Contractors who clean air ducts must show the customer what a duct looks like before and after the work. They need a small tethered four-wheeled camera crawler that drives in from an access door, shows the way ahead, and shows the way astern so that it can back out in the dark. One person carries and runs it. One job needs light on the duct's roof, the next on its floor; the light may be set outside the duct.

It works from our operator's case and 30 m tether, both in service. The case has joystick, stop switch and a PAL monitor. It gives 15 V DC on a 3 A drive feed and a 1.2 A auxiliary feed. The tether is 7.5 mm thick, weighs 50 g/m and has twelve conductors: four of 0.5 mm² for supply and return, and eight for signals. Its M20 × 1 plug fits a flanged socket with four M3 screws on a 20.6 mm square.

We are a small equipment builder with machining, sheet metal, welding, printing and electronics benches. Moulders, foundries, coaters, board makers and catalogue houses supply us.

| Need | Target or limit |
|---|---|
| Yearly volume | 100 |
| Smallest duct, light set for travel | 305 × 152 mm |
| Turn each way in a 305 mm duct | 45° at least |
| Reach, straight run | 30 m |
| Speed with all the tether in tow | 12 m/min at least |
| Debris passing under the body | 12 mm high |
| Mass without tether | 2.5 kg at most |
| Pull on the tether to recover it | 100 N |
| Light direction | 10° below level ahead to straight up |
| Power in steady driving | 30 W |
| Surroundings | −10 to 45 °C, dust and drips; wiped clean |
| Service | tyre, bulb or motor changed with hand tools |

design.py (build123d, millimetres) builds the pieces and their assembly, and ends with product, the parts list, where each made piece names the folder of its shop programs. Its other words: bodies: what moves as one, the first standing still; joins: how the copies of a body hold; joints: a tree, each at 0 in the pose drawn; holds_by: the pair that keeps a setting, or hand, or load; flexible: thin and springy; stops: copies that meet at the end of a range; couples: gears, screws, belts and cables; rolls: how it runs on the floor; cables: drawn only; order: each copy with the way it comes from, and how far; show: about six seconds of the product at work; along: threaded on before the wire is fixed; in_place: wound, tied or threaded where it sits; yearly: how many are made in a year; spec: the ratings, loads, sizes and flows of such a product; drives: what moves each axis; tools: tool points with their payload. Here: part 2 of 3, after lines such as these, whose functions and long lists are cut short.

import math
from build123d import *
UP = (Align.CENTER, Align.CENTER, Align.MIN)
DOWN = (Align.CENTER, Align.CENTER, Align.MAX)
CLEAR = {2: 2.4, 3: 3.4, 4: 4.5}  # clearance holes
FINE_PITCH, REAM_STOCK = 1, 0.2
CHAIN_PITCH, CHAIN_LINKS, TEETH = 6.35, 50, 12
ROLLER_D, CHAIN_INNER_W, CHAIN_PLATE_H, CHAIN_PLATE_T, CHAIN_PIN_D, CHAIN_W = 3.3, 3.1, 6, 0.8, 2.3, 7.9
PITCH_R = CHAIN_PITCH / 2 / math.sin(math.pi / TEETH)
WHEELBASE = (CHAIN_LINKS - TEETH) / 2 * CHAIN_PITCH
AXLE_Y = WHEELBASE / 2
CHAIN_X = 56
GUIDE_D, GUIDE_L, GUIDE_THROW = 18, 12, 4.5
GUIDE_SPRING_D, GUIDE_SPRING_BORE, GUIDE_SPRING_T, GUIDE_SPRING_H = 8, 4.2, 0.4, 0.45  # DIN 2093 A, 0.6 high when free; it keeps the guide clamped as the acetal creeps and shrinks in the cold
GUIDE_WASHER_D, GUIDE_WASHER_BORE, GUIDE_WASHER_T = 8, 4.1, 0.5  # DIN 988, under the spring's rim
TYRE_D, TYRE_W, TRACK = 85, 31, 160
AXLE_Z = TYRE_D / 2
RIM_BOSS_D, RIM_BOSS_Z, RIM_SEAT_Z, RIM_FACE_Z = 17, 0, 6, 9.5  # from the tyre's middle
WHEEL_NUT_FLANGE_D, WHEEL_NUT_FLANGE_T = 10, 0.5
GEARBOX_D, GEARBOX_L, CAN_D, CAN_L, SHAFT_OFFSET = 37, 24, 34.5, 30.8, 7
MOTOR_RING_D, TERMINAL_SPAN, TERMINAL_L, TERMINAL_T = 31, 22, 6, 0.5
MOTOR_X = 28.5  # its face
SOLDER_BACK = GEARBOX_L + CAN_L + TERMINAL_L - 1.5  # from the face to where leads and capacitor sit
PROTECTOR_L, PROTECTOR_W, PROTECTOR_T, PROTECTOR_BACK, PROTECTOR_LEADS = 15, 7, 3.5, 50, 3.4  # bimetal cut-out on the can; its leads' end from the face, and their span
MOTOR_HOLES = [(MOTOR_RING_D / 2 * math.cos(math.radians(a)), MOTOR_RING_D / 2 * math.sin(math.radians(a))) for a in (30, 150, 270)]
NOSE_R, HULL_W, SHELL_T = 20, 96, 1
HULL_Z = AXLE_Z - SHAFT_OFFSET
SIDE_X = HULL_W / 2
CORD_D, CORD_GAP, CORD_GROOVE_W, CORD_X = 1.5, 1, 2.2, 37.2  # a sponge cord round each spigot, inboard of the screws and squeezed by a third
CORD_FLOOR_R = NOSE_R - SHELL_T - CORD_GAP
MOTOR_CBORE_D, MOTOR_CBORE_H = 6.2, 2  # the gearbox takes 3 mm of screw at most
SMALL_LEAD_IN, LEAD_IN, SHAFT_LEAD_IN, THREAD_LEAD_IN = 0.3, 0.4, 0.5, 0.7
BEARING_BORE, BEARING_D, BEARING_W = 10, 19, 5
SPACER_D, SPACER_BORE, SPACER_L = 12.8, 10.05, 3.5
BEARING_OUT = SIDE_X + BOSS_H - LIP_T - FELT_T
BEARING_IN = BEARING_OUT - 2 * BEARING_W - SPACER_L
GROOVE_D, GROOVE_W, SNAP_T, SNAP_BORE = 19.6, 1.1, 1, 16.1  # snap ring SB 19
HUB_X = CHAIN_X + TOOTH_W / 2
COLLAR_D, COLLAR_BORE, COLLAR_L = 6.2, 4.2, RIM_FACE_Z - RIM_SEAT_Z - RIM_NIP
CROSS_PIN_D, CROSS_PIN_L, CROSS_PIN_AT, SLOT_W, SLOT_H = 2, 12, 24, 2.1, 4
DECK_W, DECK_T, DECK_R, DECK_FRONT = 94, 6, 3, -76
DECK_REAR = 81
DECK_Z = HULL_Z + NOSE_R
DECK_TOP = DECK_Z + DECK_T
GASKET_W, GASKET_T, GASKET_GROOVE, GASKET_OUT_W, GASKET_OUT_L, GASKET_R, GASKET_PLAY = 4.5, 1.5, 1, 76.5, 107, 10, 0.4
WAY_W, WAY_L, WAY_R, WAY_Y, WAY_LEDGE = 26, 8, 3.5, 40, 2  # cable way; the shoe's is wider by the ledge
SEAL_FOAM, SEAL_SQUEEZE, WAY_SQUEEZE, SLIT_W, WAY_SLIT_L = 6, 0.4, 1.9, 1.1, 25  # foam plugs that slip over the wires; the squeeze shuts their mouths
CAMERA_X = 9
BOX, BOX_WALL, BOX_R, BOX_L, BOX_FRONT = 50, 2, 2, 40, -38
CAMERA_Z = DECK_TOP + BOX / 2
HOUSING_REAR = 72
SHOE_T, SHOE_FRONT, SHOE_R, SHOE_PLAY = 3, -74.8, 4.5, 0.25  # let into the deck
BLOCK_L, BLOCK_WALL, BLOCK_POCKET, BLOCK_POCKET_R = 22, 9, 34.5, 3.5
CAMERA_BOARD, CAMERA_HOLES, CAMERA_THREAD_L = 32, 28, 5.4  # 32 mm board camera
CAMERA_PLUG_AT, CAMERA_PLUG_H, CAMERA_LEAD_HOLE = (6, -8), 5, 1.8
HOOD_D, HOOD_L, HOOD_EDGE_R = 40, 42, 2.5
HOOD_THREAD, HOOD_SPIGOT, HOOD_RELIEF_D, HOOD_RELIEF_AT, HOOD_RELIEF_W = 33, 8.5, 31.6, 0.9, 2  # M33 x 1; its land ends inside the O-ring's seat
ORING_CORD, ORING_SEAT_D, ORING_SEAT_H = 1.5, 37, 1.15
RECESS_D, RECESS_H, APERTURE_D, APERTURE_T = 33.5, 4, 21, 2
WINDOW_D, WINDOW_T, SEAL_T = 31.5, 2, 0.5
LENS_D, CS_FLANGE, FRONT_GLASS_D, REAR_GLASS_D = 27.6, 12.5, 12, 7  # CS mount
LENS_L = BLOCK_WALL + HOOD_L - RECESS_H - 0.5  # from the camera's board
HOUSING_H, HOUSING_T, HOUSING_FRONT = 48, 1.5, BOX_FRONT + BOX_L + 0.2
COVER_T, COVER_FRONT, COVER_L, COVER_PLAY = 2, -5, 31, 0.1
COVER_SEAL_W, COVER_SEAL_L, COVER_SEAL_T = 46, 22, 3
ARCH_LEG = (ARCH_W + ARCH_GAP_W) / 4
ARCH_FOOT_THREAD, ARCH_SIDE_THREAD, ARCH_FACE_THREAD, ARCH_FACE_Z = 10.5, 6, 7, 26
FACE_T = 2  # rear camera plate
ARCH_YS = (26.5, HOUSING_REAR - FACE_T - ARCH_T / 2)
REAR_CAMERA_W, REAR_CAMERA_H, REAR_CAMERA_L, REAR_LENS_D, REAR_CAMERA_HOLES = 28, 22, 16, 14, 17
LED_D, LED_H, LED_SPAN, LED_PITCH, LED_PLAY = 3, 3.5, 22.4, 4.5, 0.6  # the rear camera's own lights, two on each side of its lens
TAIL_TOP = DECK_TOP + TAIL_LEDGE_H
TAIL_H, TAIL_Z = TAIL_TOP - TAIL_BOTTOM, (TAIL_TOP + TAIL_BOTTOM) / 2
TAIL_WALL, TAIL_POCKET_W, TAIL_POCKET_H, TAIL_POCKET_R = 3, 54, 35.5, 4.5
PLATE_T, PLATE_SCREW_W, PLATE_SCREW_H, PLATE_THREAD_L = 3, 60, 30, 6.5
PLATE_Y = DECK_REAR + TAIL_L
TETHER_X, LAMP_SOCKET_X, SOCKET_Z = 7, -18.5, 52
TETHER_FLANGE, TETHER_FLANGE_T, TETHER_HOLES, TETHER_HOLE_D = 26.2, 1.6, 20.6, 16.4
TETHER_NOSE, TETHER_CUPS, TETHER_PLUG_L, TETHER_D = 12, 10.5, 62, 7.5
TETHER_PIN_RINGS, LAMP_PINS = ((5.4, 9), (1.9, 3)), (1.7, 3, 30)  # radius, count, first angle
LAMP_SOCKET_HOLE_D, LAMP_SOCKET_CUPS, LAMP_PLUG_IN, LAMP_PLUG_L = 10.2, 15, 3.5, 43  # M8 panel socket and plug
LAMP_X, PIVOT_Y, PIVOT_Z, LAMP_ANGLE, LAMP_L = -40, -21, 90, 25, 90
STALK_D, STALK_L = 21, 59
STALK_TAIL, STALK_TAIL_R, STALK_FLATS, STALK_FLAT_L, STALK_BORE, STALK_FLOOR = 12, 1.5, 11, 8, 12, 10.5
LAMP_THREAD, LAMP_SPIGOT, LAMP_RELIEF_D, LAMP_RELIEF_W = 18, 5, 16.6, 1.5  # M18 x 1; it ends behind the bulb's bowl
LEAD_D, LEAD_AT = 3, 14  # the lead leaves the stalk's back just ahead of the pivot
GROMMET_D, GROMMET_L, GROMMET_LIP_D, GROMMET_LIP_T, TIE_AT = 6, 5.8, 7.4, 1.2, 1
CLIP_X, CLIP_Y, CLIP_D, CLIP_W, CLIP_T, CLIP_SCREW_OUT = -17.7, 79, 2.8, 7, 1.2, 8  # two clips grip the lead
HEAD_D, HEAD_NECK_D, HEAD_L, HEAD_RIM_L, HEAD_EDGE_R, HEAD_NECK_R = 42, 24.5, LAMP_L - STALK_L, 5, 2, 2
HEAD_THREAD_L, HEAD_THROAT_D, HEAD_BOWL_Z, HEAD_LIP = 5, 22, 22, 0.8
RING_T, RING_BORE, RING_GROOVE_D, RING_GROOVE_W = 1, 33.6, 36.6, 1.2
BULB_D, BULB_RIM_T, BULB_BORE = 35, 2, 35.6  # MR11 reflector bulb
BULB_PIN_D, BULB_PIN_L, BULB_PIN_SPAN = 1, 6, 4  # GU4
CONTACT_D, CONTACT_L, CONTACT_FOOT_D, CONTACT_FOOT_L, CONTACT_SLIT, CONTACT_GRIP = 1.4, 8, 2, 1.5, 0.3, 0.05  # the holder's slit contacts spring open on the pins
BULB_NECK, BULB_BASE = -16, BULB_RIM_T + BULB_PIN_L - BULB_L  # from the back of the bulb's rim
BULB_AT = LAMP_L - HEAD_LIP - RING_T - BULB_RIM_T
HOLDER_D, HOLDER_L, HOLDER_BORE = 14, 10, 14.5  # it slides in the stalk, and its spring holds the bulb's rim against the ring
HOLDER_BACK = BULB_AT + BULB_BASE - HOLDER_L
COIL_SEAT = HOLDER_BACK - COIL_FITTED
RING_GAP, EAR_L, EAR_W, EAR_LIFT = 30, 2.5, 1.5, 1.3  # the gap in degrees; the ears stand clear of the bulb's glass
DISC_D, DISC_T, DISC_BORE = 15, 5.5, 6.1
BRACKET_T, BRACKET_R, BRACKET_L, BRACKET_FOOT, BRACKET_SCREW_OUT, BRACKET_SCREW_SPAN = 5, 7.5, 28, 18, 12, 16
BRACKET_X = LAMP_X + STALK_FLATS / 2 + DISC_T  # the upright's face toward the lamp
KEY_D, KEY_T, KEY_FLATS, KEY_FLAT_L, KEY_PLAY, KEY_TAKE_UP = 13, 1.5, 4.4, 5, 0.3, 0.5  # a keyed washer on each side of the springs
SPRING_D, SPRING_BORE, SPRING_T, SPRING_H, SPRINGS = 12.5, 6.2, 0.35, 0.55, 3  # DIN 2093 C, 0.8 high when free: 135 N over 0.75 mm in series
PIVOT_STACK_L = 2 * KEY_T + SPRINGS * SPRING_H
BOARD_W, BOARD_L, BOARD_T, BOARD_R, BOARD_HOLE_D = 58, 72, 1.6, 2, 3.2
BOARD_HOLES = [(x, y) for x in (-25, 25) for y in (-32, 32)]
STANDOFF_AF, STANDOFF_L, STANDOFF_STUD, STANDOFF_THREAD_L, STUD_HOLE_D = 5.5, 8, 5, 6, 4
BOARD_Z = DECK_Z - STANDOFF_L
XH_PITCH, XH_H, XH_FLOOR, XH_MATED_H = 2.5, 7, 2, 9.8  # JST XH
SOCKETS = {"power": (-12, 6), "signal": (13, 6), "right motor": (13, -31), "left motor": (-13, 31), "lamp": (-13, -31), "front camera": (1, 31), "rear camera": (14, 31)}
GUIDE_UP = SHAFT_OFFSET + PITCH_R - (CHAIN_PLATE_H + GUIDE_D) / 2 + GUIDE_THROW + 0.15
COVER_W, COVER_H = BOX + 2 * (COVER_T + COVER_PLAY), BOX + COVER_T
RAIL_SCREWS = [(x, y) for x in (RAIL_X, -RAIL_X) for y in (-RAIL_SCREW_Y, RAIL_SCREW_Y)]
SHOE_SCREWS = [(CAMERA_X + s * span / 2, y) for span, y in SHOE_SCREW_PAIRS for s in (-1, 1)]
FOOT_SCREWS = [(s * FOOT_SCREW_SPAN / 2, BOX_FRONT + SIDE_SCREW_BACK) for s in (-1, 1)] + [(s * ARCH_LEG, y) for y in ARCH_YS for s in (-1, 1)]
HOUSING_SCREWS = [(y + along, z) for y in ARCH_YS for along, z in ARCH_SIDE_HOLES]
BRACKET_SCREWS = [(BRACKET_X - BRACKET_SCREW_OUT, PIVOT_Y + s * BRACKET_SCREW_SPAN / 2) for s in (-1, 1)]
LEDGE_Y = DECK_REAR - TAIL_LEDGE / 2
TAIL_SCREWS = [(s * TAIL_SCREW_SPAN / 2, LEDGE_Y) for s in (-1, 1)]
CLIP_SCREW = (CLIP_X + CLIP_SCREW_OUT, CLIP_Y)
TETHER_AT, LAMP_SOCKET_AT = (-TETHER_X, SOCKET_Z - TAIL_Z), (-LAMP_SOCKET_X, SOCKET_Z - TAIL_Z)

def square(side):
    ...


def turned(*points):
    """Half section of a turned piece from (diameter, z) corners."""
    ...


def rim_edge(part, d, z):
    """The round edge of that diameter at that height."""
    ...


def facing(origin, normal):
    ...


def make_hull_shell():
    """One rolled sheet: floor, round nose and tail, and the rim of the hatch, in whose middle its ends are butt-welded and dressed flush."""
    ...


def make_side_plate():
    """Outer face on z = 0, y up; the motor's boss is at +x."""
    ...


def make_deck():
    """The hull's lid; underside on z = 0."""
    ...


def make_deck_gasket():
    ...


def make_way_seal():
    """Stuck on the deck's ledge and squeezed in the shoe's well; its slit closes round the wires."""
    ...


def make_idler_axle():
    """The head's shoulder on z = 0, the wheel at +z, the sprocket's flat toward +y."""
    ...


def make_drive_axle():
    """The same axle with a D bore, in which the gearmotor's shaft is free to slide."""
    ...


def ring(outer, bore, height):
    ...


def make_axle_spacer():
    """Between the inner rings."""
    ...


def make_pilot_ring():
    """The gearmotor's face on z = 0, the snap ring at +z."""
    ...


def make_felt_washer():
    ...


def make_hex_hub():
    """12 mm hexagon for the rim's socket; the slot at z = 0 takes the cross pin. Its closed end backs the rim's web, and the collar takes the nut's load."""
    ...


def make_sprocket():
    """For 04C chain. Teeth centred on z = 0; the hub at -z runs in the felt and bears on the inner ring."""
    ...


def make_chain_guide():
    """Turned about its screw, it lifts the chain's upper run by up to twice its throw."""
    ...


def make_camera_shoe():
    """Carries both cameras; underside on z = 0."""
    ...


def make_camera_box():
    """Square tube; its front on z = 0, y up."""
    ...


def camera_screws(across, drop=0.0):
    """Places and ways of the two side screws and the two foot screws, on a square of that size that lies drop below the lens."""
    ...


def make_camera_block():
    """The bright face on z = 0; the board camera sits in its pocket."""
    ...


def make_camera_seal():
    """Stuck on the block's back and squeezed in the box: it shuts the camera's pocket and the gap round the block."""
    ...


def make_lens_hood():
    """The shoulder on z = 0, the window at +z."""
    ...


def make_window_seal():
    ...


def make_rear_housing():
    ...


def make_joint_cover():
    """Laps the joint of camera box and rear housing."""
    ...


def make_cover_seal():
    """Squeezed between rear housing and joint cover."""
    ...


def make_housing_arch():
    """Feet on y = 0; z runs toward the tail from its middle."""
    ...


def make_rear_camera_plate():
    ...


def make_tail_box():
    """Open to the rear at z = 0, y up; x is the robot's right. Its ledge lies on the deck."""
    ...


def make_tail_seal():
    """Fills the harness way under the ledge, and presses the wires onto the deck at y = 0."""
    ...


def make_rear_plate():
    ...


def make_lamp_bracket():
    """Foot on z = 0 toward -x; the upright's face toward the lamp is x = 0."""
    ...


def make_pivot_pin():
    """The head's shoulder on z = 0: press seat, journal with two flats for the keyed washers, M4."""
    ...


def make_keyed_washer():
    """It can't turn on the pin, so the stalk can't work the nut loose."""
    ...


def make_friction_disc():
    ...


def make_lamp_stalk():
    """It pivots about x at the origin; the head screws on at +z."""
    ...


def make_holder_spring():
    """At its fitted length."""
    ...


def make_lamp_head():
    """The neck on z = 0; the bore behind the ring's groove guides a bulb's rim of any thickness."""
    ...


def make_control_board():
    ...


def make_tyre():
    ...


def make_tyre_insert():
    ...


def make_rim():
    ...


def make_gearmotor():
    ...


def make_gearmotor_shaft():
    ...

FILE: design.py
def make_motor_capacitor():
    """A ceramic disc whose leads, along x, reach from one of the motor's terminals to the other."""
    span = TERMINAL_SPAN - TERMINAL_T
    with BuildPart() as capacitor:
        Cylinder(2.5, 2.4)
        fillet(capacitor.edges().filter_by(GeomType.CIRCLE), 1)
        Cylinder(0.25, span - 1, rotation=(0, 90, 0))
        with GridLocations(span - 1, 0, 2, 1):
            Box(1, 3, 1.5)  # the hooked ends in their solder
    return capacitor.part


def make_motor_protector():
    """Along z, on the motor's can at +x; its leads leave at z = 0."""
    with BuildPart() as protector:
        with BuildSketch():
            RectangleRounded(2 * PROTECTOR_T, PROTECTOR_W, 1)
            with Locations((CAN_D / 2, 0)):
                Circle(CAN_D / 2, mode=Mode.SUBTRACT)  # its bed of thermal epoxy is drawn with it
        extrude(amount=PROTECTOR_L)
    return protector.part


def make_side_seal():
    """The cord as it lies round a side plate's spigot, its middle on z = 0."""
    r = CORD_FLOOR_R + CORD_GAP / 2
    with BuildPart() as seal:
        with BuildSketch(mode=Mode.PRIVATE) as path:
            SlotCenterToCenter(WHEELBASE, 2 * r)
        with BuildSketch(Plane.YZ.offset(AXLE_Y)):
            with Locations((r, 0)):
                Circle(CORD_D / 2)
        sweep(path=path.wire())
    return seal.part


def make_bearing_inner():
    return ring(12.9, BEARING_BORE, BEARING_W)


def make_bearing_outer():
    with BuildPart() as outer:
        add(ring(BEARING_D, 13.1, BEARING_W))
        chamfer(rim_edge(outer.part, BEARING_D, 0) + rim_edge(outer.part, BEARING_D, BEARING_W), 0.3)
    return outer.part


def make_snap_ring():
    with BuildPart() as snap:
        add(ring(GROOVE_D, SNAP_BORE, SNAP_T))
        with Locations((0, GROOVE_D / 2, 0)):
            Box(4, 6, 2 * SNAP_T, mode=Mode.SUBTRACT)
    return snap.part


def make_chain():
    """A closed loop round axles at x = -AXLE_Y and AXLE_Y, centred on z = 0."""
    run = (CHAIN_LINKS - TEETH) // 2
    pins = [Vector(-AXLE_Y + k * CHAIN_PITCH, PITCH_R) for k in range(run)]
    pins += [Vector(AXLE_Y, 0) + Vector(0, PITCH_R).rotate(Axis.Z, -k * 360 / TEETH) for k in range(TEETH // 2)]
    pins += [-p for p in pins]
    links = [Location((p + q) / 2, math.degrees(math.atan2(q.Y - p.Y, q.X - p.X))) for p, q in zip(pins, pins[1:] + pins[:1])]
    with BuildSketch(mode=Mode.PRIVATE) as plate:
        SlotCenterToCenter(CHAIN_PITCH, CHAIN_PLATE_H - 0.4)
        with GridLocations(0, CHAIN_PLATE_H + 4.2, 1, 2):
            Circle(3, mode=Mode.SUBTRACT)
    with BuildPart() as chain:
        for k, start in enumerate((CHAIN_INNER_W / 2, CHAIN_INNER_W / 2 + CHAIN_PLATE_T + 0.1)):
            with BuildSketch(Plane.XY.offset(start), Plane.XY.offset(-start - CHAIN_PLATE_T)):
                with Locations(*links[k::2]):
                    add(plate.sketch)
            extrude(amount=CHAIN_PLATE_T)
        with Locations(*pins):
            Cylinder(ROLLER_D / 2, CHAIN_INNER_W)
            Cylinder(CHAIN_PIN_D / 2, CHAIN_W)
    return chain.part


def make_cross_pin():
    with BuildPart() as pin:
        Cylinder(CROSS_PIN_D / 2, CROSS_PIN_L, align=UP)
        chamfer(pin.edges().filter_by(GeomType.CIRCLE), 0.45, 0.2)
        Hole(0.6)
        with Locations((0, -CROSS_PIN_D / 2, 0)):
            Box(0.24, CROSS_PIN_D, CROSS_PIN_L, align=UP, mode=Mode.SUBTRACT)
    return pin.part


# ---------------------------------------------------------------- bought: cameras, lamp, connectors

def make_front_camera():
    """The board's front on z = 0, with holder and lens; processor and plug behind."""
    with BuildPart() as camera:
        with BuildSketch():
            RectangleRounded(CAMERA_BOARD, CAMERA_BOARD, 2)
            with Locations(*square(CAMERA_HOLES)):
                Circle(1.1, mode=Mode.SUBTRACT)
        extrude(amount=-BOARD_T)
        revolve(turned((0, 0), (LENS_D, 0), (LENS_D, LENS_L - 3), (20, LENS_L - 3), (20, LENS_L), (18, LENS_L), (14, LENS_L - 2), (FRONT_GLASS_D, LENS_L - 2),
                       (FRONT_GLASS_D, LENS_L - 3), (10, LENS_L - 3), (10, 2), (0, 2)), Axis.Z)
        for z in (CS_FLANGE, CS_FLANGE + 15):  # beside the focus ring
            with BuildSketch(Plane.XY.offset(z)):
                Circle(LENS_D / 2)
                Circle(LENS_D / 2 - 0.8, mode=Mode.SUBTRACT)
            extrude(amount=3, mode=Mode.SUBTRACT)
        with Locations((0, 3, -BOARD_T)):
            Box(12, 12, 1.4, align=DOWN)
        with Locations((*CAMERA_PLUG_AT, -BOARD_T)):
            Box(8, 4, CAMERA_PLUG_H, align=DOWN)
    return camera.part


def make_lens_glass(d):
    """A lens's front element, with an edge 1 thick."""
    with BuildPart() as glass:
        with BuildSketch(Plane.XZ):
            with BuildLine():
                TangentArc((0, 1 + d / 7), (d / 2, 1), tangent=(1, 0))
                Polyline((d / 2, 1), (d / 2, 0), (0, 0), (0, 1 + d / 7))
            make_face()
        revolve(axis=Axis.Z)
    return glass.part


def make_window():
    with BuildPart() as window:
        Cylinder(WINDOW_D / 2, WINDOW_T, align=UP)
    return window.part


def make_hood_o_ring():
    with BuildPart() as o_ring:
        Torus((HOOD_THREAD + ORING_CORD) / 2, ORING_CORD / 2)
    return o_ring.part


def make_rear_camera():
    with BuildPart() as camera:
        with BuildSketch():
            RectangleRounded(REAR_CAMERA_W, REAR_CAMERA_H, 2)
        extrude(amount=-REAR_CAMERA_L)
        revolve(turned((0, 0), (REAR_LENS_D, 0), (REAR_LENS_D, 4), (12, 4), (REAR_GLASS_D, 2.5), (REAR_GLASS_D, 1.5), (0, 1.5)), Axis.Z)
        with Locations(*square(REAR_CAMERA_HOLES)):
            Cylinder(2 / 2, 5, align=DOWN, mode=Mode.SUBTRACT)
    return camera.part


def make_rear_led():
    """What stands out of the rear camera's face; the lens's barrel shades the lens from it."""
    with BuildPart() as led:
        Cylinder(LED_D / 2, LED_H, align=UP)
        fillet(led.edges().group_by(Axis.Z)[-1], 0.45 * LED_D)
    return led.part


def make_bulb_reflector():
    with BuildPart() as bulb:
        with BuildSketch(Plane.XZ):
            with BuildLine():
                ThreePointArc((6, BULB_NECK), (12.3, -9), (16, 0))
                Polyline((16, 0), (BULB_D / 2, 0), (BULB_D / 2, BULB_RIM_T), (16, BULB_RIM_T), (16, 1), (15, 1))
                ThreePointArc((15, 1), (11, -8.3), (4, BULB_NECK + 1))
                Polyline((4, BULB_NECK + 1), (0, BULB_NECK + 1), (0, BULB_BASE), (5, BULB_BASE), (6, BULB_NECK))
            make_face()
        revolve(axis=Axis.Z)
        with Locations(*[(s * BULB_PIN_SPAN / 2, 0, BULB_BASE) for s in (-1, 1)]):
            Cylinder(BULB_PIN_D / 2, BULB_PIN_L, align=DOWN)
    return bulb.part


def make_bulb_capsule():
    with BuildPart() as capsule:
        Cylinder(3.5, 12, align=UP)
        fillet(capsule.edges().group_by(Axis.Z)[-1], 3)
    return capsule.part


def make_bulb_glass():
    with BuildPart() as glass:
        Cylinder(15.95, 2.2, align=UP)
        fillet(glass.edges().group_by(Axis.Z)[-1], 1)
    return glass.part


def make_bulb_holder():
    with BuildPart() as holder:
        Cylinder(HOLDER_D / 2, HOLDER_L, align=DOWN)
        with GridLocations(BULB_PIN_SPAN, 0, 2, 1):
            Cylinder(CONTACT_FOOT_D / 2, CONTACT_L, align=DOWN, mode=Mode.SUBTRACT)
    return holder.part


def make_holder_contact():
    """Its mouth on z = 0."""
    tube = CONTACT_L - CONTACT_FOOT_L
    with BuildPart() as contact:
        revolve(turned((BULB_PIN_D - CONTACT_GRIP, 0), (CONTACT_D, 0), (CONTACT_D, -tube), (CONTACT_FOOT_D, -tube), (CONTACT_FOOT_D, -CONTACT_L), (0, -CONTACT_L), (0, -tube), (BULB_PIN_D - CONTACT_GRIP, -tube)), Axis.Z)
        Box(CONTACT_SLIT, CONTACT_FOOT_D, tube, align=DOWN, mode=Mode.SUBTRACT)
    return contact.part


def make_bulb_ring():
    """Pinched by its two ears, it closes to the bore and still clears the bulb's glass."""
    root, top = BULB_BORE - 0.4, EAR_LIFT + RING_T
    ear = turned((RING_BORE, 0), (root, 0), (root, top), (root - 2 * EAR_L, top), (root - 2 * EAR_L, EAR_LIFT), (RING_BORE, EAR_LIFT))
    wide = math.degrees(2 * EAR_W / RING_BORE)
    with BuildPart() as spring:
        revolve(turned((RING_BORE, 0), (RING_GROOVE_D, 0), (RING_GROOVE_D, RING_T), (RING_BORE, RING_T)), Axis.Z, revolution_arc=360 - RING_GAP)
        for start in (0, 360 - RING_GAP - wide):
            revolve(ear.rotate(Axis.Z, start), Axis.Z, revolution_arc=wide)
    return spring.part


def make_lead_grommet():
    """The outer lip lies on z = 0."""
    inside = -GROMMET_L - GROMMET_LIP_T
    with BuildPart() as grommet:
        revolve(turned((LEAD_D, GROMMET_LIP_T), (GROMMET_D, GROMMET_LIP_T), (GROMMET_LIP_D, 0), (GROMMET_D, 0), (GROMMET_D, -GROMMET_L), (GROMMET_LIP_D, -GROMMET_L),
                       (GROMMET_D - 1, inside), (LEAD_D, inside)), Axis.Z)
    return grommet.part


def make_lead_tie():
    """Drawn round a lead along y, its tail cut off."""
    r = LEAD_D / 2
    with BuildPart() as tie:
        with BuildSketch(Plane.XZ):
            Circle(r + 1)
            Rectangle(r + 1, r + 1, align=(Align.MAX, Align.MAX))
            Circle(r, mode=Mode.SUBTRACT)
        extrude(amount=1.25, both=True)
        with Locations((-r - 0.5, 0, -r - 0.05)):
            Box(5, 4.7, 3.6, align=DOWN)
    return tie.part


def make_lead_clip():
    """Its lower leg on z = 0, the lead along y above x = 0, the screw at +x."""
    r, end = CLIP_D / 2 + CLIP_T, CLIP_SCREW_OUT + CLIP_W / 2
    with BuildPart() as clip:
        with BuildSketch(Plane.XZ):
            Rectangle(end, 2 * CLIP_T, align=(Align.MIN, Align.MIN))
            with Locations((0, r)):
                Circle(r)
                Circle(CLIP_D / 2, mode=Mode.SUBTRACT)
        extrude(amount=CLIP_W / 2, both=True)
        fillet(clip.edges().filter_by(Axis.Z).group_by(Axis.X)[-1], 0.4 * CLIP_W)
        with Locations((CLIP_SCREW_OUT, 0)):
            Hole(CLEAR[3] / 2)
    return clip.part


def make_tether_socket():
    """The flange's seat on z = 0, M20 x 1 coupling thread at +z, solder cups at -z."""
    with BuildPart() as socket:
        with BuildSketch():
            RectangleRounded(TETHER_FLANGE, TETHER_FLANGE, 2.5)
            with Locations(*square(TETHER_HOLES)):
                Circle(1.6, mode=Mode.SUBTRACT)
        extrude(amount=TETHER_FLANGE_T)
        revolve(turned((0, -7), (16, -7), (16, 0), (20, 0), (20, TETHER_NOSE), (16, TETHER_NOSE), (16, 3), (0, 3)), Axis.Z)
        with BuildSketch(Plane.XY.offset(-7)):
            for circle in TETHER_PIN_RINGS:
                with PolarLocations(*circle):
                    Circle(0.8)
        extrude(amount=7 - TETHER_CUPS)
    return socket.part


def make_tether_plug():
    # Body and coupling ring are drawn as one, without the contacts
    with BuildPart() as plug:
        revolve(turned((0, 3.5), (15.8, 3.5), (15.8, TETHER_NOSE), (20, TETHER_NOSE), (20, 5), (24, 5), (24, 16), (18, 17), (18, 26), (0, 26)), Axis.Z)
        with BuildSketch(Plane.XY.offset(9)):
            with PolarLocations(12, 30):  # the ring's grip
                Rectangle(0.8, 1)
        extrude(amount=8, mode=Mode.SUBTRACT)
    return plug.part


def make_tether_boot():
    with BuildPart() as boot:
        revolve(turned((TETHER_D, 26), (19, 26), (19, 30), (12, TETHER_PLUG_L), (TETHER_D, TETHER_PLUG_L)), Axis.Z)
        for k in range(7):
            with BuildSketch(Plane.XY.offset(32 + 4 * k)):
                Circle(10)
                Circle(7.6 - 0.43 * k, mode=Mode.SUBTRACT)
            extrude(amount=1.8, mode=Mode.SUBTRACT)
    return boot.part


def make_lamp_socket():
    with BuildPart() as socket:
        revolve(turned((0, -12), (10, -12), (10, 0), (13, 0), (13, 2.6), (12.2, 3), (8, 3), (8, -4), (0, -4)), Axis.Z)
        with BuildSketch(Plane.XY.offset(-12)):
            with PolarLocations(*LAMP_PINS):
                Circle(0.7)
        extrude(amount=12 - LAMP_SOCKET_CUPS)
    return socket.part


def make_lamp_socket_nut():
    with BuildPart() as nut:
        with BuildSketch():
            RegularPolygon(6, 6, major_radius=False)
            Circle(5, mode=Mode.SUBTRACT)
        extrude(amount=-2.5)
    return nut.part


def make_lamp_plug():
    # Body and coupling screw are drawn as one, without the contacts
    with BuildPart() as plug:
        revolve(turned((0, 0), (8, 0), (8, 6.5), (10, 6.5), (10, 11), (12.5, 11), (12.5, 33), (10.9, 33), (10.9, LAMP_PLUG_L), (3.6, LAMP_PLUG_L), (3.6, 35), (0, 35)), Axis.Z)
        with BuildSketch(Plane.XY.offset(LAMP_PLUG_L)):
            with PolarLocations(5.45, 12):
                Circle(0.7)
        extrude(amount=-10, mode=Mode.SUBTRACT)
    return plug.part


def make_header(ways):
    span = (ways - 1) * XH_PITCH
    with BuildPart() as header:
        Box(span + 4.9, 5.75, XH_H, align=UP)
        with Locations((0, 0, XH_FLOOR)):
            Box(span + 3.3, 4.2, XH_H, align=UP, mode=Mode.SUBTRACT)
            with Locations((0, -2.5, 0)):  # keyway
                Box(span + 1, 1, XH_H, align=UP, mode=Mode.SUBTRACT)
    return header.part


def make_plug(ways):
    span = (ways - 1) * XH_PITCH
    with BuildPart() as plug:
        with Locations((0, 0, XH_FLOOR)):
            Box(span + 3.3, 4.2, XH_MATED_H - XH_FLOOR, align=UP)
            with Locations((0, -2.4, 0)):  # key
                Box(span + 0.9, 0.8, XH_H - XH_FLOOR, align=UP)
        with Locations((0, 0, XH_MATED_H)):
            Box(span + 4.8, 4.2, 0.8, align=DOWN)
    return plug.part


# ---------------------------------------------------------------- bought: fasteners

def screw(size, length, head, key=0.0, key_depth=0.0):
    """head: (diameter, z) corners from the shank to the top; key: hexagon socket, or 0 for a cross recess."""
    top = head[-1][1]
    with BuildPart() as part:
        revolve(turned((0, -length), (0.76 * size, -length), (size, 0.12 * size - length), *head, (0, top)), Axis.Z)
        with BuildSketch(Plane.XY.offset(top)):
            if key:
                RegularPolygon(key / 2, 6, major_radius=False)
            else:
                Rectangle(size, 0.22 * size)
                Rectangle(0.22 * size, size)
        extrude(amount=-key_depth, mode=Mode.SUBTRACT)
    return part.part


def make_pan_screw(size, length):
    d, h = {2: (4, 1.6), 3: (5.6, 2.4)}[size]
    return screw(size, length, [(size, 0), (d, 0), (d, 0.45 * h), (0.86 * d, 0.8 * h), (0.57 * d, h)], key_depth=0.55 * h)


def make_button_screw(size, length):
    d, h, key = {3: (5.7, 1.65, 2), 4: (7.6, 2.2, 2.5)}[size]
    return screw(size, length, [(size, 0), (d, 0), (d, 0.15 * h), (0.91 * d, 0.4 * h), (0.7 * d, 0.77 * h), (0.45 * d, h)], key, 0.6 * h)


def make_cap_screw(size, length):
    d, key = {3: (5.5, 2.5), 4: (7, 3)}[size]
    return screw(size, length, [(size, 0), (d, 0), (d, 0.9 * size), (0.9 * d, size)], key, 0.55 * size)


def make_countersunk_screw(length):
    return screw(3, length, [(3, -1.86), (6.72, 0)], 2, 1.3)


def make_locknut():
    with BuildPart() as nut:
        with BuildSketch():
            RegularPolygon(3.5, 6, major_radius=False)
        extrude(amount=3.2)
        revolve(turned((0, 0), (7, 0), (8.2, 0.45), (8.2, 2.75), (7, 3.2), (0, 3.2)), Axis.Z, mode=Mode.INTERSECT)
        revolve(turned((0, 3.2), (6.6, 3.2), (6.6, 4.5), (5.6, 5), (0, 5)), Axis.Z)
        Hole(4 / 2)
    return nut.part


def make_wheel_nut():
    """A lock nut with a flange, which seats on z = 0."""
    d, t = WHEEL_NUT_FLANGE_D, WHEEL_NUT_FLANGE_T
    with BuildPart() as nut:
        with Locations((0, 0, t)):
            add(make_locknut())
        revolve(turned((4, 0), (d, 0), (d, t), (6.8, t + 0.8), (4, t + 0.8)), Axis.Z)
    return nut.part


def coned_disc(outer, bore, thick, height):
    """A disc spring at its working height, its rim on z = 0."""
    with BuildPart() as spring:
        revolve(turned((outer, 0), (outer, thick), (bore, height), (bore, height - thick)), Axis.Z)
    return spring.part


def make_disc_spring():
    return coned_disc(SPRING_D, SPRING_BORE, SPRING_T, SPRING_H)


def make_guide_disc_spring():
    return coned_disc(GUIDE_SPRING_D, GUIDE_SPRING_BORE, GUIDE_SPRING_T, GUIDE_SPRING_H)


def make_guide_washer():
    return ring(GUIDE_WASHER_D, GUIDE_WASHER_BORE, GUIDE_WASHER_T)


def make_standoff():
    """Its stud at -z."""
    with BuildPart() as standoff:
        with BuildSketch():
            RegularPolygon(STANDOFF_AF / 2, 6, major_radius=False)
        extrude(amount=STANDOFF_L)
        Cylinder(3 / 2, STANDOFF_STUD, align=DOWN)
        chamfer(standoff.edges().group_by(Axis.Z)[0], SMALL_LEAD_IN)
        with Locations((0, 0, STANDOFF_L)):
            Hole(3 / 2, STANDOFF_THREAD_L)
    return standoff.part


if __name__ == "__main__":
    # Frames whose z runs out along an axle from the robot's middle plane, y up; the first is the left side
    SIDES = [Plane((0, 0, AXLE_Z), (0, s, 0), (s, 0, 0)).location for s in (1, -1)]
    DRIVEN = [side * Pos(AXLE_Y, 0) for side in SIDES]  # left rear, right front
    IDLE = [side * Pos(-AXLE_Y, 0) for side in SIDES]  # left front, right rear
    AXLES = DRIVEN + IDLE
    MOTORS = [axle * Pos(0, 0, MOTOR_X) for axle in DRIVEN]
    WHEELS = [axle * Pos(0, 0, TRACK / 2) for axle in AXLES]
    BEARINGS = [axle * Pos(0, 0, BEARING_IN + k * (BEARING_W + SPACER_L)) for axle in AXLES for k in (0, 1)]
    GUIDES = [side * Pos(0, GUIDE_UP - SHAFT_OFFSET, SIDE_X) for side in SIDES]
    CAMERA = Location((CAMERA_X, BOX_FRONT, CAMERA_Z), (90, 0, 0))
    REARWARD = Plane((0, 0, 0), (-1, 0, 0), (0, 1, 0)).location
    FACE = Pos(CAMERA_X, HOUSING_REAR - FACE_T, DECK_TOP) * REARWARD
    TAIL = Pos(0, PLATE_Y, TAIL_Z) * REARWARD
    TETHER = TAIL * Pos(*TETHER_AT, PLATE_T)
    LAMP_SOCKET = TAIL * Pos(*LAMP_SOCKET_AT, PLATE_T)
    LAMP = Location((LAMP_X, PIVOT_Y, PIVOT_Z), (90 - LAMP_ANGLE, 0, 0))
    BULB = LAMP * Pos(0, 0, BULB_AT)
    PIVOT = Plane((BRACKET_X + BRACKET_T, PIVOT_Y, PIVOT_Z), (0, 1, 0), (-1, 0, 0)).location
    PIVOT_STACK = PIVOT * Pos(0, 0, BRACKET_T + DISC_T + STALK_FLATS)
    BELOW = Rot(180, 0, 0)
    SPRING_PLACES = [Pos(0, 0, KEY_T + (k + k % 2) * SPRING_H) * Rot(180 * (k % 2), 0, 0) for k in range(SPRINGS)]
    BOARD = Pos(0, 0, BOARD_Z) * BELOW
    ON_BOARD = {name: BOARD * Pos(x, y, BOARD_T) for name, (x, y) in SOCKETS.items()}
    COVER_SCREWS = [Plane((CAMERA_X + s * COVER_W / 2, y, DECK_TOP + z), (0, 0, -1), (s, 0, 0)).location for s in (1, -1) for y, z in HOUSING_SCREWS[:1]]
    CLIPS = [COVER_SCREWS[1], Pos(*CLIP_SCREW, TAIL_TOP)]
    TWO_WAY, THREE_WAY = ("left motor", "right motor", "lamp"), ("front camera", "rear camera")

    side_plate, drive_axle, idler_axle, spacer, felt = make_side_plate(), make_drive_axle(), make_idler_axle(), make_axle_spacer(), make_felt_washer()
    hub, guide, arch, tyre, insert, rim = make_hex_hub(), make_chain_guide(), make_housing_arch(), make_tyre(), make_tyre_insert(), make_rim()
    motor, shaft, capacitor, sprocket, chain, cross_pin = make_gearmotor(), make_gearmotor_shaft(), make_motor_capacitor(), make_sprocket(), make_chain(), make_cross_pin()
    inner, outer, snap, wheel_nut, standoff = make_bearing_inner(), make_bearing_outer(), make_snap_ring(), make_wheel_nut(), make_standoff()
    side_seal, protector, led, guide_washer, guide_spring = make_side_seal(), make_motor_protector(), make_rear_led(), make_guide_washer(), make_guide_disc_spring()
    pilot, keyed_washer, disc_spring, clip = make_pilot_ring(), make_keyed_washer(), make_disc_spring(), make_lead_clip()
    pan_2x6, pan_3x6, pan_3x8, pan_3x10 = make_pan_screw(2, 6), make_pan_screw(3, 6), make_pan_screw(3, 8), make_pan_screw(3, 10)
    sunk_3x10, sunk_3x12 = make_countersunk_screw(10), make_countersunk_screw(12)
    button_3x6, button_3x20, button_4x20 = make_button_screw(3, 6), make_button_screw(3, 20), make_button_screw(4, 20)
    cap_3x10, cap_4x16 = make_cap_screw(3, 10), make_cap_screw(4, 16)
    headers, plugs = {n: make_header(n) for n in (2, 3, 4, 8)}, {n: make_plug(n) for n in (2, 3, 4, 8)}

    assembly = Compound(children=[
        Pos(0, 0, HULL_Z) * make_hull_shell(),  # Hull shell-1
        *[side * Pos(0, -SHAFT_OFFSET, SIDE_X) * side_plate for side in SIDES],  # Side plate
        *[side * Pos(0, -SHAFT_OFFSET, CORD_X) * side_seal for side in SIDES],  # Side seal
        *[Pos(x, y, HULL_Z - NOSE_R) * BELOW * button_3x6 for x, y in RAIL_SCREWS],  # Floor screw
        *[place * motor for place in MOTORS],  # Gearmotor
        *[place * shaft for place in MOTORS],  # Gearmotor shaft
        *[place * pilot for place in MOTORS],  # Pilot ring
        *[place * Pos(0, -SHAFT_OFFSET, -SOLDER_BACK) * capacitor for place in MOTORS],  # Suppression capacitor
        *[place * Pos(-CAN_D / 2, -SHAFT_OFFSET, -PROTECTOR_BACK) * protector for place in MOTORS],  # Thermal protector
        *[axle * Pos(x, y - SHAFT_OFFSET, SIDE_X - MOTOR_CBORE_H) * button_3x20 for axle in DRIVEN for x, y in MOTOR_HOLES],  # Motor screw with thread lock
        *[axle * Pos(0, 0, BEARING_IN) * drive_axle for axle in DRIVEN],  # Drive axle
        *[axle * Pos(0, 0, BEARING_IN) * idler_axle for axle in IDLE],  # Idler axle
        *[place * inner for place in BEARINGS],  # Bearing inner ring
        *[place * outer for place in BEARINGS],  # Bearing outer ring
        *[axle * Pos(0, 0, BEARING_IN - SNAP_T) * snap for axle in AXLES],  # Snap ring
        *[axle * Pos(0, 0, BEARING_OUT) * felt for axle in AXLES],  # Felt washer
        *[axle * Pos(0, 0, BEARING_IN + BEARING_W) * spacer for axle in AXLES],  # Axle spacer
        *[axle * Pos(0, 0, CHAIN_X) * sprocket for axle in AXLES],  # Sprocket
        *[side * Pos(0, 0, CHAIN_X) * chain for side in SIDES],  # Chain
        *[place * Location((0, -GUIDE_THROW, 0), -90) * guide for place in GUIDES],  # Chain guide
        *[place * Pos(0, 0, GUIDE_L) * guide_washer for place in GUIDES],  # Guide washer

        *[place * Pos(0, 0, GUIDE_L + GUIDE_WASHER_T) * guide_spring for place in GUIDES],  # Guide disc spring
        *[place * Pos(0, 0, GUIDE_L + GUIDE_WASHER_T + GUIDE_SPRING_H) * button_4x20 for place in GUIDES],  # Guide screw with thread lock
        *[axle * facing((0, -CROSS_PIN_L / 2, BEARING_IN + CROSS_PIN_AT), (0, 1, 0)) * cross_pin for axle in AXLES],  # Cross pin
        *[axle * Location((0, 0, HUB_X), 90) * hub for axle in AXLES],  # Hex hub
        *[place * rim for place in WHEELS],  # Rim
        *[place * insert for place in WHEELS],  # Tyre insert
        *[place * tyre for place in WHEELS],  # Tyre
        *[place * Pos(0, 0, RIM_SEAT_Z + COLLAR_L) * wheel_nut for place in WHEELS],  # Wheel nut
        *[BOARD * Pos(x, y, -STANDOFF_L) * standoff for x, y in BOARD_HOLES],  # Standoff
        BOARD * make_control_board(),  # Control board-1
        *[BOARD * Pos(x, y, BOARD_T) * pan_3x6 for x, y in BOARD_HOLES],  # Board screw
        *[ON_BOARD[name] * headers[2] for name in TWO_WAY],  # Two-way header
        *[ON_BOARD[name] * plugs[2] for name in TWO_WAY],  # Two-way plug
        *[ON_BOARD[name] * headers[3] for name in THREE_WAY],  # Camera header
        *[ON_BOARD[name] * plugs[3] for name in THREE_WAY],  # Camera plug
        ON_BOARD["power"] * headers[4],  # Power header-1
        ON_BOARD["power"] * plugs[4],  # Power plug-1
        ON_BOARD["signal"] * headers[8],  # Signal header-1
        ON_BOARD["signal"] * plugs[8],  # Signal plug-1
        Pos(0, 0, DECK_Z) * make_deck(),  # Deck-1
        Pos(0, 0, DECK_Z + GASKET_GROOVE - GASKET_T) * make_deck_gasket(),  # Deck gasket-1
        Pos(CAMERA_X, WAY_Y, DECK_TOP - SHOE_T) * make_way_seal(),  # Way seal-1
        *[Pos(x, y, DECK_TOP) * sunk_3x12 for x, y in RAIL_SCREWS],  # Deck screw
        Pos(CAMERA_X, 0, DECK_TOP - SHOE_T) * make_camera_shoe(),  # Camera shoe-1
        *[Pos(x, y, DECK_Z) * BELOW * pan_3x6 for x, y in SHOE_SCREWS],  # Shoe screw
        *[Pos(CAMERA_X + x, y, DECK_TOP - SHOE_T) * BELOW * sunk_3x10 for x, y in FOOT_SCREWS],  # Foot screw
        CAMERA * make_camera_box(),  # Camera box-1
        CAMERA * make_camera_block(),  # Camera block-1
        CAMERA * Pos(0, 0, -BLOCK_L - SEAL_FOAM) * make_camera_seal(),  # Camera seal-1
        *[CAMERA * facing(at, way) * pan_3x6 for at, way in camera_screws(BOX)[:2]],  # Camera side screw
        CAMERA * Pos(0, 0, -BLOCK_WALL) * make_front_camera(),  # Front camera-1
        CAMERA * Pos(0, 0, LENS_L - 3 - BLOCK_WALL) * make_lens_glass(FRONT_GLASS_D),  # Lens glass-1
        *[CAMERA * Pos(x, y, -BLOCK_WALL - BOARD_T) * BELOW * pan_2x6 for x, y in square(CAMERA_HOLES)],  # Front camera screw
        CAMERA * Pos(0, 0, -ORING_SEAT_H / 2) * make_hood_o_ring(),  # Hood O-ring-1
        CAMERA * make_lens_hood(),  # Lens hood-1
        CAMERA * Pos(0, 0, HOOD_L - RECESS_H) * make_window_seal(),  # Window tape-1
        CAMERA * Pos(0, 0, HOOD_L - RECESS_H + SEAL_T) * make_window(),  # Window-1
        *[Pos(CAMERA_X, y, DECK_TOP) * REARWARD * arch for y in ARCH_YS],  # Housing arch
        Pos(CAMERA_X, HOUSING_FRONT, DECK_TOP) * make_rear_housing(),  # Rear housing-1
        *[facing((CAMERA_X + s * BOX / 2, y, DECK_TOP + z), (s, 0, 0)) * button_3x6 for s in (1, -1) for y, z in HOUSING_SCREWS[1:]],  # Housing screw
        Pos(CAMERA_X, COVER_FRONT + COVER_L - COVER_SEAL_L / 2, DECK_TOP + HOUSING_H) * make_cover_seal(),  # Cover seal-1
        Pos(CAMERA_X, COVER_FRONT, DECK_TOP + COVER_PLAY) * make_joint_cover(),  # Joint cover-1
        *[place * pan_3x10 for place in (COVER_SCREWS[0], CLIPS[0] * Pos(0, 0, 2 * CLIP_T))],  # Cover screw
        FACE * make_rear_camera_plate(),  # Rear camera plate-1
        *[FACE * Pos(s * ARCH_LEG, ARCH_FACE_Z, FACE_T) * pan_3x8 for s in (-1, 1)],  # Camera plate screw
        FACE * Pos(0, ARCH_FACE_Z) * make_rear_camera(),  # Rear camera-1
        FACE * Pos(0, ARCH_FACE_Z, 1.5) * make_lens_glass(REAR_GLASS_D),  # Rear lens-1
        *[FACE * Pos(x * LED_SPAN, ARCH_FACE_Z + y * LED_PITCH) * led for x, y in square(1)],  # Rear LED
        *[FACE * Pos(x, ARCH_FACE_Z + y, FACE_T) * pan_2x6 for x, y in square(REAR_CAMERA_HOLES)],  # Rear camera screw
        TAIL * make_tail_box(),  # Tail box-1
        Pos(CAMERA_X, LEDGE_Y - SEAL_FOAM / 2, DECK_TOP) * REARWARD * make_tail_seal(),  # Tail seal-1
        *[Pos(x, y, TAIL_TOP) * cap_4x16 for x, y in TAIL_SCREWS],  # Tail box screw
        TAIL * make_rear_plate(),  # Rear plate-1
        *[TAIL * Pos(x * PLATE_SCREW_W, y * PLATE_SCREW_H, PLATE_T) * pan_3x8 for x, y in square(1)],  # Rear plate screw
        TETHER * make_tether_socket(),  # Tether socket-1
        *[TETHER * Pos(x, y, TETHER_FLANGE_T) * pan_3x6 for x, y in square(TETHER_HOLES)],  # Socket screw
        TETHER * make_tether_plug(),  # Tether plug-1
        TETHER * make_tether_boot(),  # Tether boot-1
        LAMP_SOCKET * make_lamp_socket(),  # Lamp socket-1
        LAMP_SOCKET * Pos(0, 0, -PLATE_T) * make_lamp_socket_nut(),  # Lamp socket nut-1
        LAMP_SOCKET * Pos(0, 0, -LAMP_PLUG_IN) * make_lamp_plug(),  # Lamp plug-1
        Pos(BRACKET_X, PIVOT_Y, DECK_TOP) * make_lamp_bracket(),  # Lamp bracket-1
        *[Pos(x, y, DECK_TOP + BRACKET_T) * cap_3x10 for x, y in BRACKET_SCREWS],  # Bracket screw
        *[place * Pos(-CLIP_SCREW_OUT, 0) * clip for place in CLIPS],  # Lead clip
        CLIPS[1] * Pos(0, 0, 2 * CLIP_T) * pan_3x8,  # Clip screw-1
        PIVOT * make_pivot_pin(),  # Pivot pin-1
        PIVOT * Pos(0, 0, BRACKET_T + DISC_T) * BELOW * make_friction_disc(),  # Friction disc-1
        *[PIVOT_STACK * Pos(0, 0, z) * keyed_washer for z in (0, PIVOT_STACK_L - KEY_T)],  # Keyed washer
        *[PIVOT_STACK * place * disc_spring for place in SPRING_PLACES],  # Disc spring
        PIVOT_STACK * Pos(0, 0, PIVOT_STACK_L) * make_locknut(),  # Pivot nut-1
        LAMP * make_lamp_stalk(),  # Lamp stalk-1
        LAMP * facing((0, STALK_D / 2, LEAD_AT), (0, 1, 0)) * make_lead_grommet(),  # Lead grommet-1
        LAMP * Pos(0, TIE_AT, LEAD_AT) * BELOW * make_lead_tie(),  # Lead tie-1
        LAMP * Pos(0, 0, STALK_L) * make_lamp_head(),  # Lamp head-1
        BULB * make_bulb_reflector(),  # Bulb reflector-1
        BULB * Pos(0, 0, BULB_NECK + 1) * make_bulb_capsule(),  # Bulb capsule-1
        BULB * Pos(0, 0, 1) * make_bulb_glass(),  # Bulb glass-1
        BULB * Pos(0, 0, BULB_BASE) * make_bulb_holder(),  # Bulb holder-1
        *[BULB * Pos(s * BULB_PIN_SPAN / 2, 0, BULB_BASE) * make_holder_contact() for s in (-1, 1)],  # Holder contact
        LAMP * Pos(0, 0, COIL_SEAT) * make_holder_spring(),  # Holder spring-1
        BULB * Pos(0, 0, BULB_RIM_T) * Rot(0, 0, -30) * make_bulb_ring(),  # Bulb spring ring-1
    ])


def copies(name, *numbers):
    return [f"{name}-{n}" for n in numbers]


def each(name, count):
    return copies(name, *range(1, count + 1))


def made(folder, material, finish, **more):
    return {"folder": folder, "material": material, "finish": finish, **more}


def thread(male, d, pitch, start, end):
    return {"male": male, "d": d, "pitch": pitch, "from": list(start), "to": list(end)}


def put(names, way, travel, **more):
    return {"put": [names] if isinstance(names, str) else names, "from": list(way), "travel": travel, **more}


def side_steps(n, s):
    """One side with its motor, axles and sprockets; s is the way out along x. With the deck off and two floor screws out, it slides out again as one."""
    out, inward, above = (s, 0, 0), (-s, 0, 0), (0, 0, 1)
    axles = (n, n + 2)
    steps = [{"put": [f"Side plate-{n}"]}, put(f"Side seal-{n}", inward, 20), put(copies("Felt washer", *axles), inward, 30)]
    for a in axles:
        first, second = (put([f"Bearing outer ring-{k}", f"Bearing inner ring-{k}"], out, 65) for k in (2 * a - 1, 2 * a))
        steps += [{"group": f"axle {a}", "steps": [{"put": wheel_body(a)[:1]}, first, put(f"Axle spacer-{a}", out, 65), second]}, put(f"@axle {a}", inward, 75)]
    return steps + [
        put(copies("Snap ring", *axles), inward, 20),
        put(f"Pilot ring-{n}", inward, 15),
        put([f"Gearmotor-{n}", f"Gearmotor shaft-{n}"], inward, 30),
        put(copies("Motor screw with thread lock", 3 * n - 2, 3 * n - 1, 3 * n), out, 25),
        put(f"Suppression capacitor-{n}", inward, 15),
        put(f"Thermal protector-{n}", (0, -s, 0), 15),
        put(copies("Sprocket", *axles), out, 55),
        put(copies("Cross pin", *axles), above, 20),
    ]


def wheel_steps(n, s):
    out, inward, axles = (s, 0, 0), (-s, 0, 0), (n, n + 2)
    return [
        {"put": [f"Chain-{n}"], "in_place": "opened"},  # closed by its connecting link
        put(f"Chain guide-{n}", out, 25),
        {"group": f"guide screw {n}", "steps": [{"put": [f"Guide screw with thread lock-{n}"]}, put(f"Guide disc spring-{n}", inward, 25), put(f"Guide washer-{n}", inward, 25)]},
        put(f"@guide screw {n}", out, 25),
        put(copies("Hex hub", *axles), out, 45),
        *[put([f"Rim-{a}", f"Tyre insert-{a}", f"Tyre-{a}"], out, 45) for a in axles],
        put(copies("Wheel nut", *axles), out, 15),
    ]


def wheel_body(n):
    own = [f"Drive axle-{n}", f"Gearmotor shaft-{n}"] if n < 3 else [f"Idler axle-{n - 2}"]
    shared = ("Axle spacer", "Sprocket", "Cross pin", "Hex hub", "Rim", "Tyre insert", "Tyre", "Wheel nut")
    return own + copies("Bearing inner ring", 2 * n - 1, 2 * n) + [f"{name}-{n}" for name in shared]


def cable(d, finish, *points):
    """points: (place, way), or (place, way, body) off the frame."""
    return {"d": d, "finish": finish, "through": [[p[2] if len(p) > 2 else "hull", list(p[0]), list(p[1])] for p in points]}


def on_lamp(across, along, aside=0.0):
    c, s = math.cos(math.radians(LAMP_ANGLE)), math.sin(math.radians(LAMP_ANGLE))
    return LAMP_X + aside, PIVOT_Y - along * c + across * s, PIVOT_Z + along * s + across * c


def laid(bend, *corners):
    """Places and ways along straight runs from corner to corner, each corner rounded at that radius."""
    corners = [Vector(c) for c in corners]
    ways = [(b - a).normalized() for a, b in zip(corners, corners[1:])]
    points = [(corners[0], ways[0])]
    for corner, before, after in zip(corners[1:], ways, ways[1:]):
        run = bend * math.tan(math.radians(before.get_angle(after)) / 2)
        points += [(corner - before * run, before), (corner + after * run, after)]
    return points + [(corners[-1], ways[-1])]


def side_by_side(*widths):
    """The x of wires that lie in one row about the camera's middle."""
    edge = CAMERA_X - (sum(widths) + WIRE_GAP * (len(widths) - 1)) / 2
    return [edge + sum(widths[:k]) + k * WIRE_GAP + d / 2 for k, d in enumerate(widths)]


def to_plug(lane, z, name, dx=0.0):
    """From the way seal down past the board's edge, under the board at the height z, and up into a plug."""
    x, y = SOCKETS[name]
    return (lane, WAY_Y, z), (x + dx, -y, z), (x + dx, -y, PLUG_Z)


def motor_leads(name, s):
    """Both leads of a motor, 250 long and folded on the floor, so that the deck can lie beside the hull; the red one runs through the protector. s is the side of its terminals."""
    x, top = SOLDER_BACK - MOTOR_X, PLUG_Z - WIRE_BEND - 0.1
    near, far = TERMINAL_SPAN / 2 - AXLE_Y, -TERMINAL_SPAN / 2 - AXLE_Y
    end, beside, upper, lower = PROTECTOR_BACK - MOTOR_X, (CAN_D + PROTECTOR_T) / 2 - AXLE_Y, HULL_Z + PROTECTOR_LEADS / 2, HULL_Z - PROTECTOR_LEADS / 2
    runs = [("red", [(x, near, HULL_Z), (x, beside, upper), (end, beside, upper)])]
    for k, colour in enumerate(("red", "black")):
        z, rise = HULL_Z - NOSE_R + SHELL_T + 2.4 - 1.6 * k, 18.5 + 1.6 * k
        pin, plug_y = s * SOCKETS[name][0] + (k - 0.5) * XH_PITCH, -s * SOCKETS[name][1]
        start = [(x, far, HULL_Z), (x, far, z + 5), (x, -33, z)] if k else [(end, beside, lower), (end + 6, beside, lower), (end + 6, beside, z)]
        runs.append((colour, [*start, *[(*at, z) for at in ((4, -33), (4, 30), (15, 30), (15, -22), (27, -22), (27, rise))], (27, rise, top), (pin, rise, top), (pin, plug_y, top), (pin, plug_y, PLUG_Z)]))
    return [cable(WIRE_D, f"{colour} plastic", *laid(WIRE_BEND, *[(s * a, s * b, c) for a, b, c in corners])) for colour, corners in runs]


def harness(plug, d, colours, cups, tail_lanes, way_lanes):
    """Wires from a socket's solder cups under the tail seal, over the shoe and down through the way seal to a plug."""
    low, high, wires = DECK_TOP + d / 2, DECK_TOP + SEAL_FOAM + 3, []
    for k, (colour, (x, y, z), tail, way) in enumerate(zip(colours, sorted(cups), tail_lanes, way_lanes)):
        wires.append(cable(d, f"{colour} plastic", *laid(WIRE_BEND, (x, y, z), (x, y - WIRE_BEND, z), (tail, DECK_REAR + TAIL_WALL + 1.5, low), (tail, ARCH_YS[1], low), (way, WAY_Y + 10, high), (way, WAY_Y, high),
                                                         *to_plug(way, PLUG_Z - WIRE_BEND - 1.7, plug, (k - (len(cups) - 1) / 2) * XH_PITCH))))
    return wires


def holder_lead(s, turns, colour):
    """A core of the lamp's lead, wound loosely in the stalk: it gives 40, so that the holder comes out of the head for a new bulb. s is the side on which it starts."""
    r, start, steps = 4.5, LEAD_AT + 4, 24
    first, length = s / 4, HOLDER_BACK - start
    sweep_by, points = 2 * math.pi * turns - first, [(on_lamp(TIE_AT - 1.5, LEAD_AT, s * 0.7), INTO_STALK, "lamp")]
    for k in range(steps + 1):
        phase = 2 * math.pi * k / steps
        angle, lean = first + sweep_by * (phase - math.sin(phase)) / (2 * math.pi), r * sweep_by * (1 - math.cos(phase)) / length
        way = Vector(on_lamp(lean * math.sin(angle), 1, lean * math.cos(angle))) - Vector(on_lamp(0, 0))
        points.append((on_lamp(-r * math.cos(angle), start + length * k / steps, r * math.sin(angle)), way.normalized(), "lamp"))
    return cable(SIGNAL_D, f"{colour} silicone", *points)


def solder_cups(x, depth, circle, count, start=0):
    return [(x - circle * math.cos(a), SOCKET_Y - depth, SOCKET_Z + circle * math.sin(a)) for a in (math.radians(start + k * 360 / count) for k in range(count))]


AHEAD, ASTERN, RISE, SINK, LEFT, RIGHT = (0, -1, 0), (0, 1, 0), (0, 0, 1), (0, 0, -1), (1, 0, 0), (-1, 0, 0)
BEAM = (0, -math.cos(math.radians(LAMP_ANGLE)), math.sin(math.radians(LAMP_ANGLE)))
BACK, STALK_BACK, INTO_STALK = tuple(-v for v in BEAM), (0, BEAM[2], -BEAM[1]), (0, -BEAM[2], BEAM[1])
SOCKET_Y = PLATE_Y + PLATE_T
WIRE_D, SIGNAL_D, COAX_D, WIRE_GAP, WIRE_BEND, COAX_BEND, LEAD_BEND = 1.4, 1.2, 2, 0.15, 5, 7, 10
PLUG_Z = BOARD_Z - BOARD_T - XH_MATED_H
TAIL_LANES, WAY_LANES = side_by_side(*6 * [WIRE_D], *8 * [SIGNAL_D]), side_by_side(*6 * [WIRE_D], COAX_D, *8 * [SIGNAL_D], COAX_D)
FRONT_LEAD_X, FRONT_LEAD_Z, REAR_LEAD_Z = CAMERA_X + CAMERA_PLUG_AT[0], CAMERA_Z + CAMERA_PLUG_AT[1], DECK_TOP + ARCH_FACE_Z
LAMP_PLUG_Y, CLIP_R = SOCKET_Y - LAMP_PLUG_IN, CLIP_T + CLIP_D / 2
COVER_CLIP_X, COVER_CLIP_Y, COVER_CLIP_Z = CAMERA_X - COVER_W / 2 - CLIP_R, HOUSING_SCREWS[0][0], DECK_TOP + HOUSING_SCREWS[0][1] + CLIP_SCREW_OUT
LOOP_Y, CLIP_Z = LAMP_PLUG_Y + LAMP_PLUG_L + LEAD_BEND, TAIL_TOP + CLIP_R
TETHER_PINS = sorted(cup for circle in TETHER_PIN_RINGS for cup in solder_cups(TETHER_X, TETHER_CUPS, *circle))
# Ahead, the lamp's neck meets the deck's front edge; astern, its rim meets the deck
DROP, REACH = PIVOT_Z - DECK_TOP, PIVOT_Y - DECK_FRONT
LAMP_LOW = math.degrees(math.atan2(DROP, REACH) - math.asin((HEAD_NECK_D / 2 + 0.6) / math.hypot(DROP, REACH)))
LAMP_OVER = math.degrees(math.asin((DROP - HEAD_EDGE_R) / math.hypot(LAMP_L - HEAD_EDGE_R, HEAD_D / 2 - HEAD_EDGE_R)) - math.atan2(HEAD_D / 2 - HEAD_EDGE_R, LAMP_L - HEAD_EDGE_R))
LAMP_RANGE = [round(LAMP_ANGLE - 180 - LAMP_OVER, 1), round(LAMP_ANGLE + LAMP_LOW, 1)]

AL, AL_SHEET, STAINLESS, ACETAL = "aluminium 6061-T6", "aluminium 5052-H32", "stainless steel 303", "acetal (POM)"
GREEN, GREY, BLACK, ZINC = "#3b4f38 paint", "#7d8482 paint", "#1b1b1d paint", "zinc steel"
WHEEL = "1:10 buggy wheel 85 x 31, mini-spike tyre on foam, glued to a dish rim, 12 mm hexagon"
MOTOR = "gear motor 37 mm, 12 V, 60 rpm, 0.5 N m"
FRONT_CAMERA = "board camera 32 x 32, 1/3 in colour CCD, 520 lines, PAL, 12 V 1.2 W, with 4 mm CS lens"
REAR_CAMERA_NAME = "miniature colour reversing camera 28 x 22, PAL, 12 V 1.3 W, with 2.8 mm lens and four white LEDs, 24 lm"
BULB_NAME = "halogen reflector bulb MR11 GU4, 35 x 38, 12 V 10 W, aluminised, with front glass"
HOLDER_NAME = "ceramic lamp holder GU4, 14 x 10, 24 V 5 A"
TETHER_PLUG = "circular cable plug, 12 contacts 5 A, M20 x 1 ring, cable clamp and ribbed strain relief"
M8_SOCKET = "M8 panel socket with its M10 x 0.75 nut, 3 solder contacts, 60 V 3 A"
WHEEL_JOINTS = {"left rear wheel": (1, 1), "right front wheel": (-1, -1), "left front wheel": (1, -1), "right rear wheel": (-1, 1)}

product = {
    "name": "Tethered duct inspection camera crawler",
    "yearly": 100,
    "pieces": {
        "Hull shell": made("hull_shell", AL_SHEET, GREEN),
        "Side plate": made("side_plate", AL, GREEN),
        "Deck": made("deck", AL, GREEN),
        "Deck gasket": made("deck_gasket", "foam", "black foam"),
        "Way seal": made("way_seal", "foam", "black foam"),
        "Drive axle": made("drive_axle", STAINLESS, "stainless steel"),
        "Idler axle": made("idler_axle", STAINLESS, "stainless steel"),
        "Axle spacer": made("axle_spacer", STAINLESS, "stainless steel"),
        "Felt washer": made("felt_washer", "felt", "grey felt"),
        "Hex hub": made("hex_hub", AL, "aluminium"),
        "Sprocket": made("sprocket", STAINLESS, "stainless steel"),
        "Chain guide": made("chain_guide", ACETAL, "black plastic"),
        "Control board": made("control_board", "FR4", "green"),
        "Camera shoe": made("camera_shoe", AL, GREEN),
        "Camera box": made("camera_box", "aluminium 6063-T6", BLACK),
        "Camera block": made("camera_block", AL, "aluminium", threads=[thread(False, HOOD_THREAD, FINE_PITCH, (0, 0, -ORING_SEAT_H), (0, 0, -BLOCK_WALL))]),
        "Lens hood": made("lens_hood", AL, "#3c3a3b anodised aluminium", threads=[thread(True, HOOD_THREAD, FINE_PITCH, (0, 0, -HOOD_RELIEF_AT - HOOD_RELIEF_W), (0, 0, -HOOD_SPIGOT))]),
        "Window tape": made("window_tape", "foam", "#343638 foam"),
        "Housing arch": made("housing_arch", AL, "aluminium"),
        "Rear housing": made("rear_housing", AL_SHEET, GREY),
        "Joint cover": made("joint_cover", AL_SHEET, GREY),
        "Rear camera plate": made("rear_camera_plate", AL_SHEET, "aluminium"),
        "Tail box": made("tail_box", AL, BLACK),
        "Rear plate": made("rear_plate", AL, BLACK),
        "Lamp bracket": made("lamp_bracket", AL_SHEET, "aluminium"),
        "Pivot pin": made("pivot_pin", "alloy steel 42CrMo4", ZINC),
        "Keyed washer": made("keyed_washer", "stainless steel 304", "stainless steel"),
        "Friction disc": made("friction_disc", ACETAL, "black plastic"),
        "Lamp stalk": made("lamp_stalk", AL, "#2b2b2d anodised aluminium", threads=[thread(True, LAMP_THREAD, FINE_PITCH, (0, 0, STALK_L + LAMP_RELIEF_W), (0, 0, STALK_L + LAMP_SPIGOT))]),
        "Lamp head": made("lamp_head", AL, "#1b1b1d anodised aluminium", threads=[thread(False, LAMP_THREAD, FINE_PITCH, (0, 0, 0), (0, 0, HEAD_THREAD_L))]),
        "Pilot ring": made("pilot_ring", AL, "aluminium"),
        "Camera seal": made("camera_seal", "foam", "black foam"),
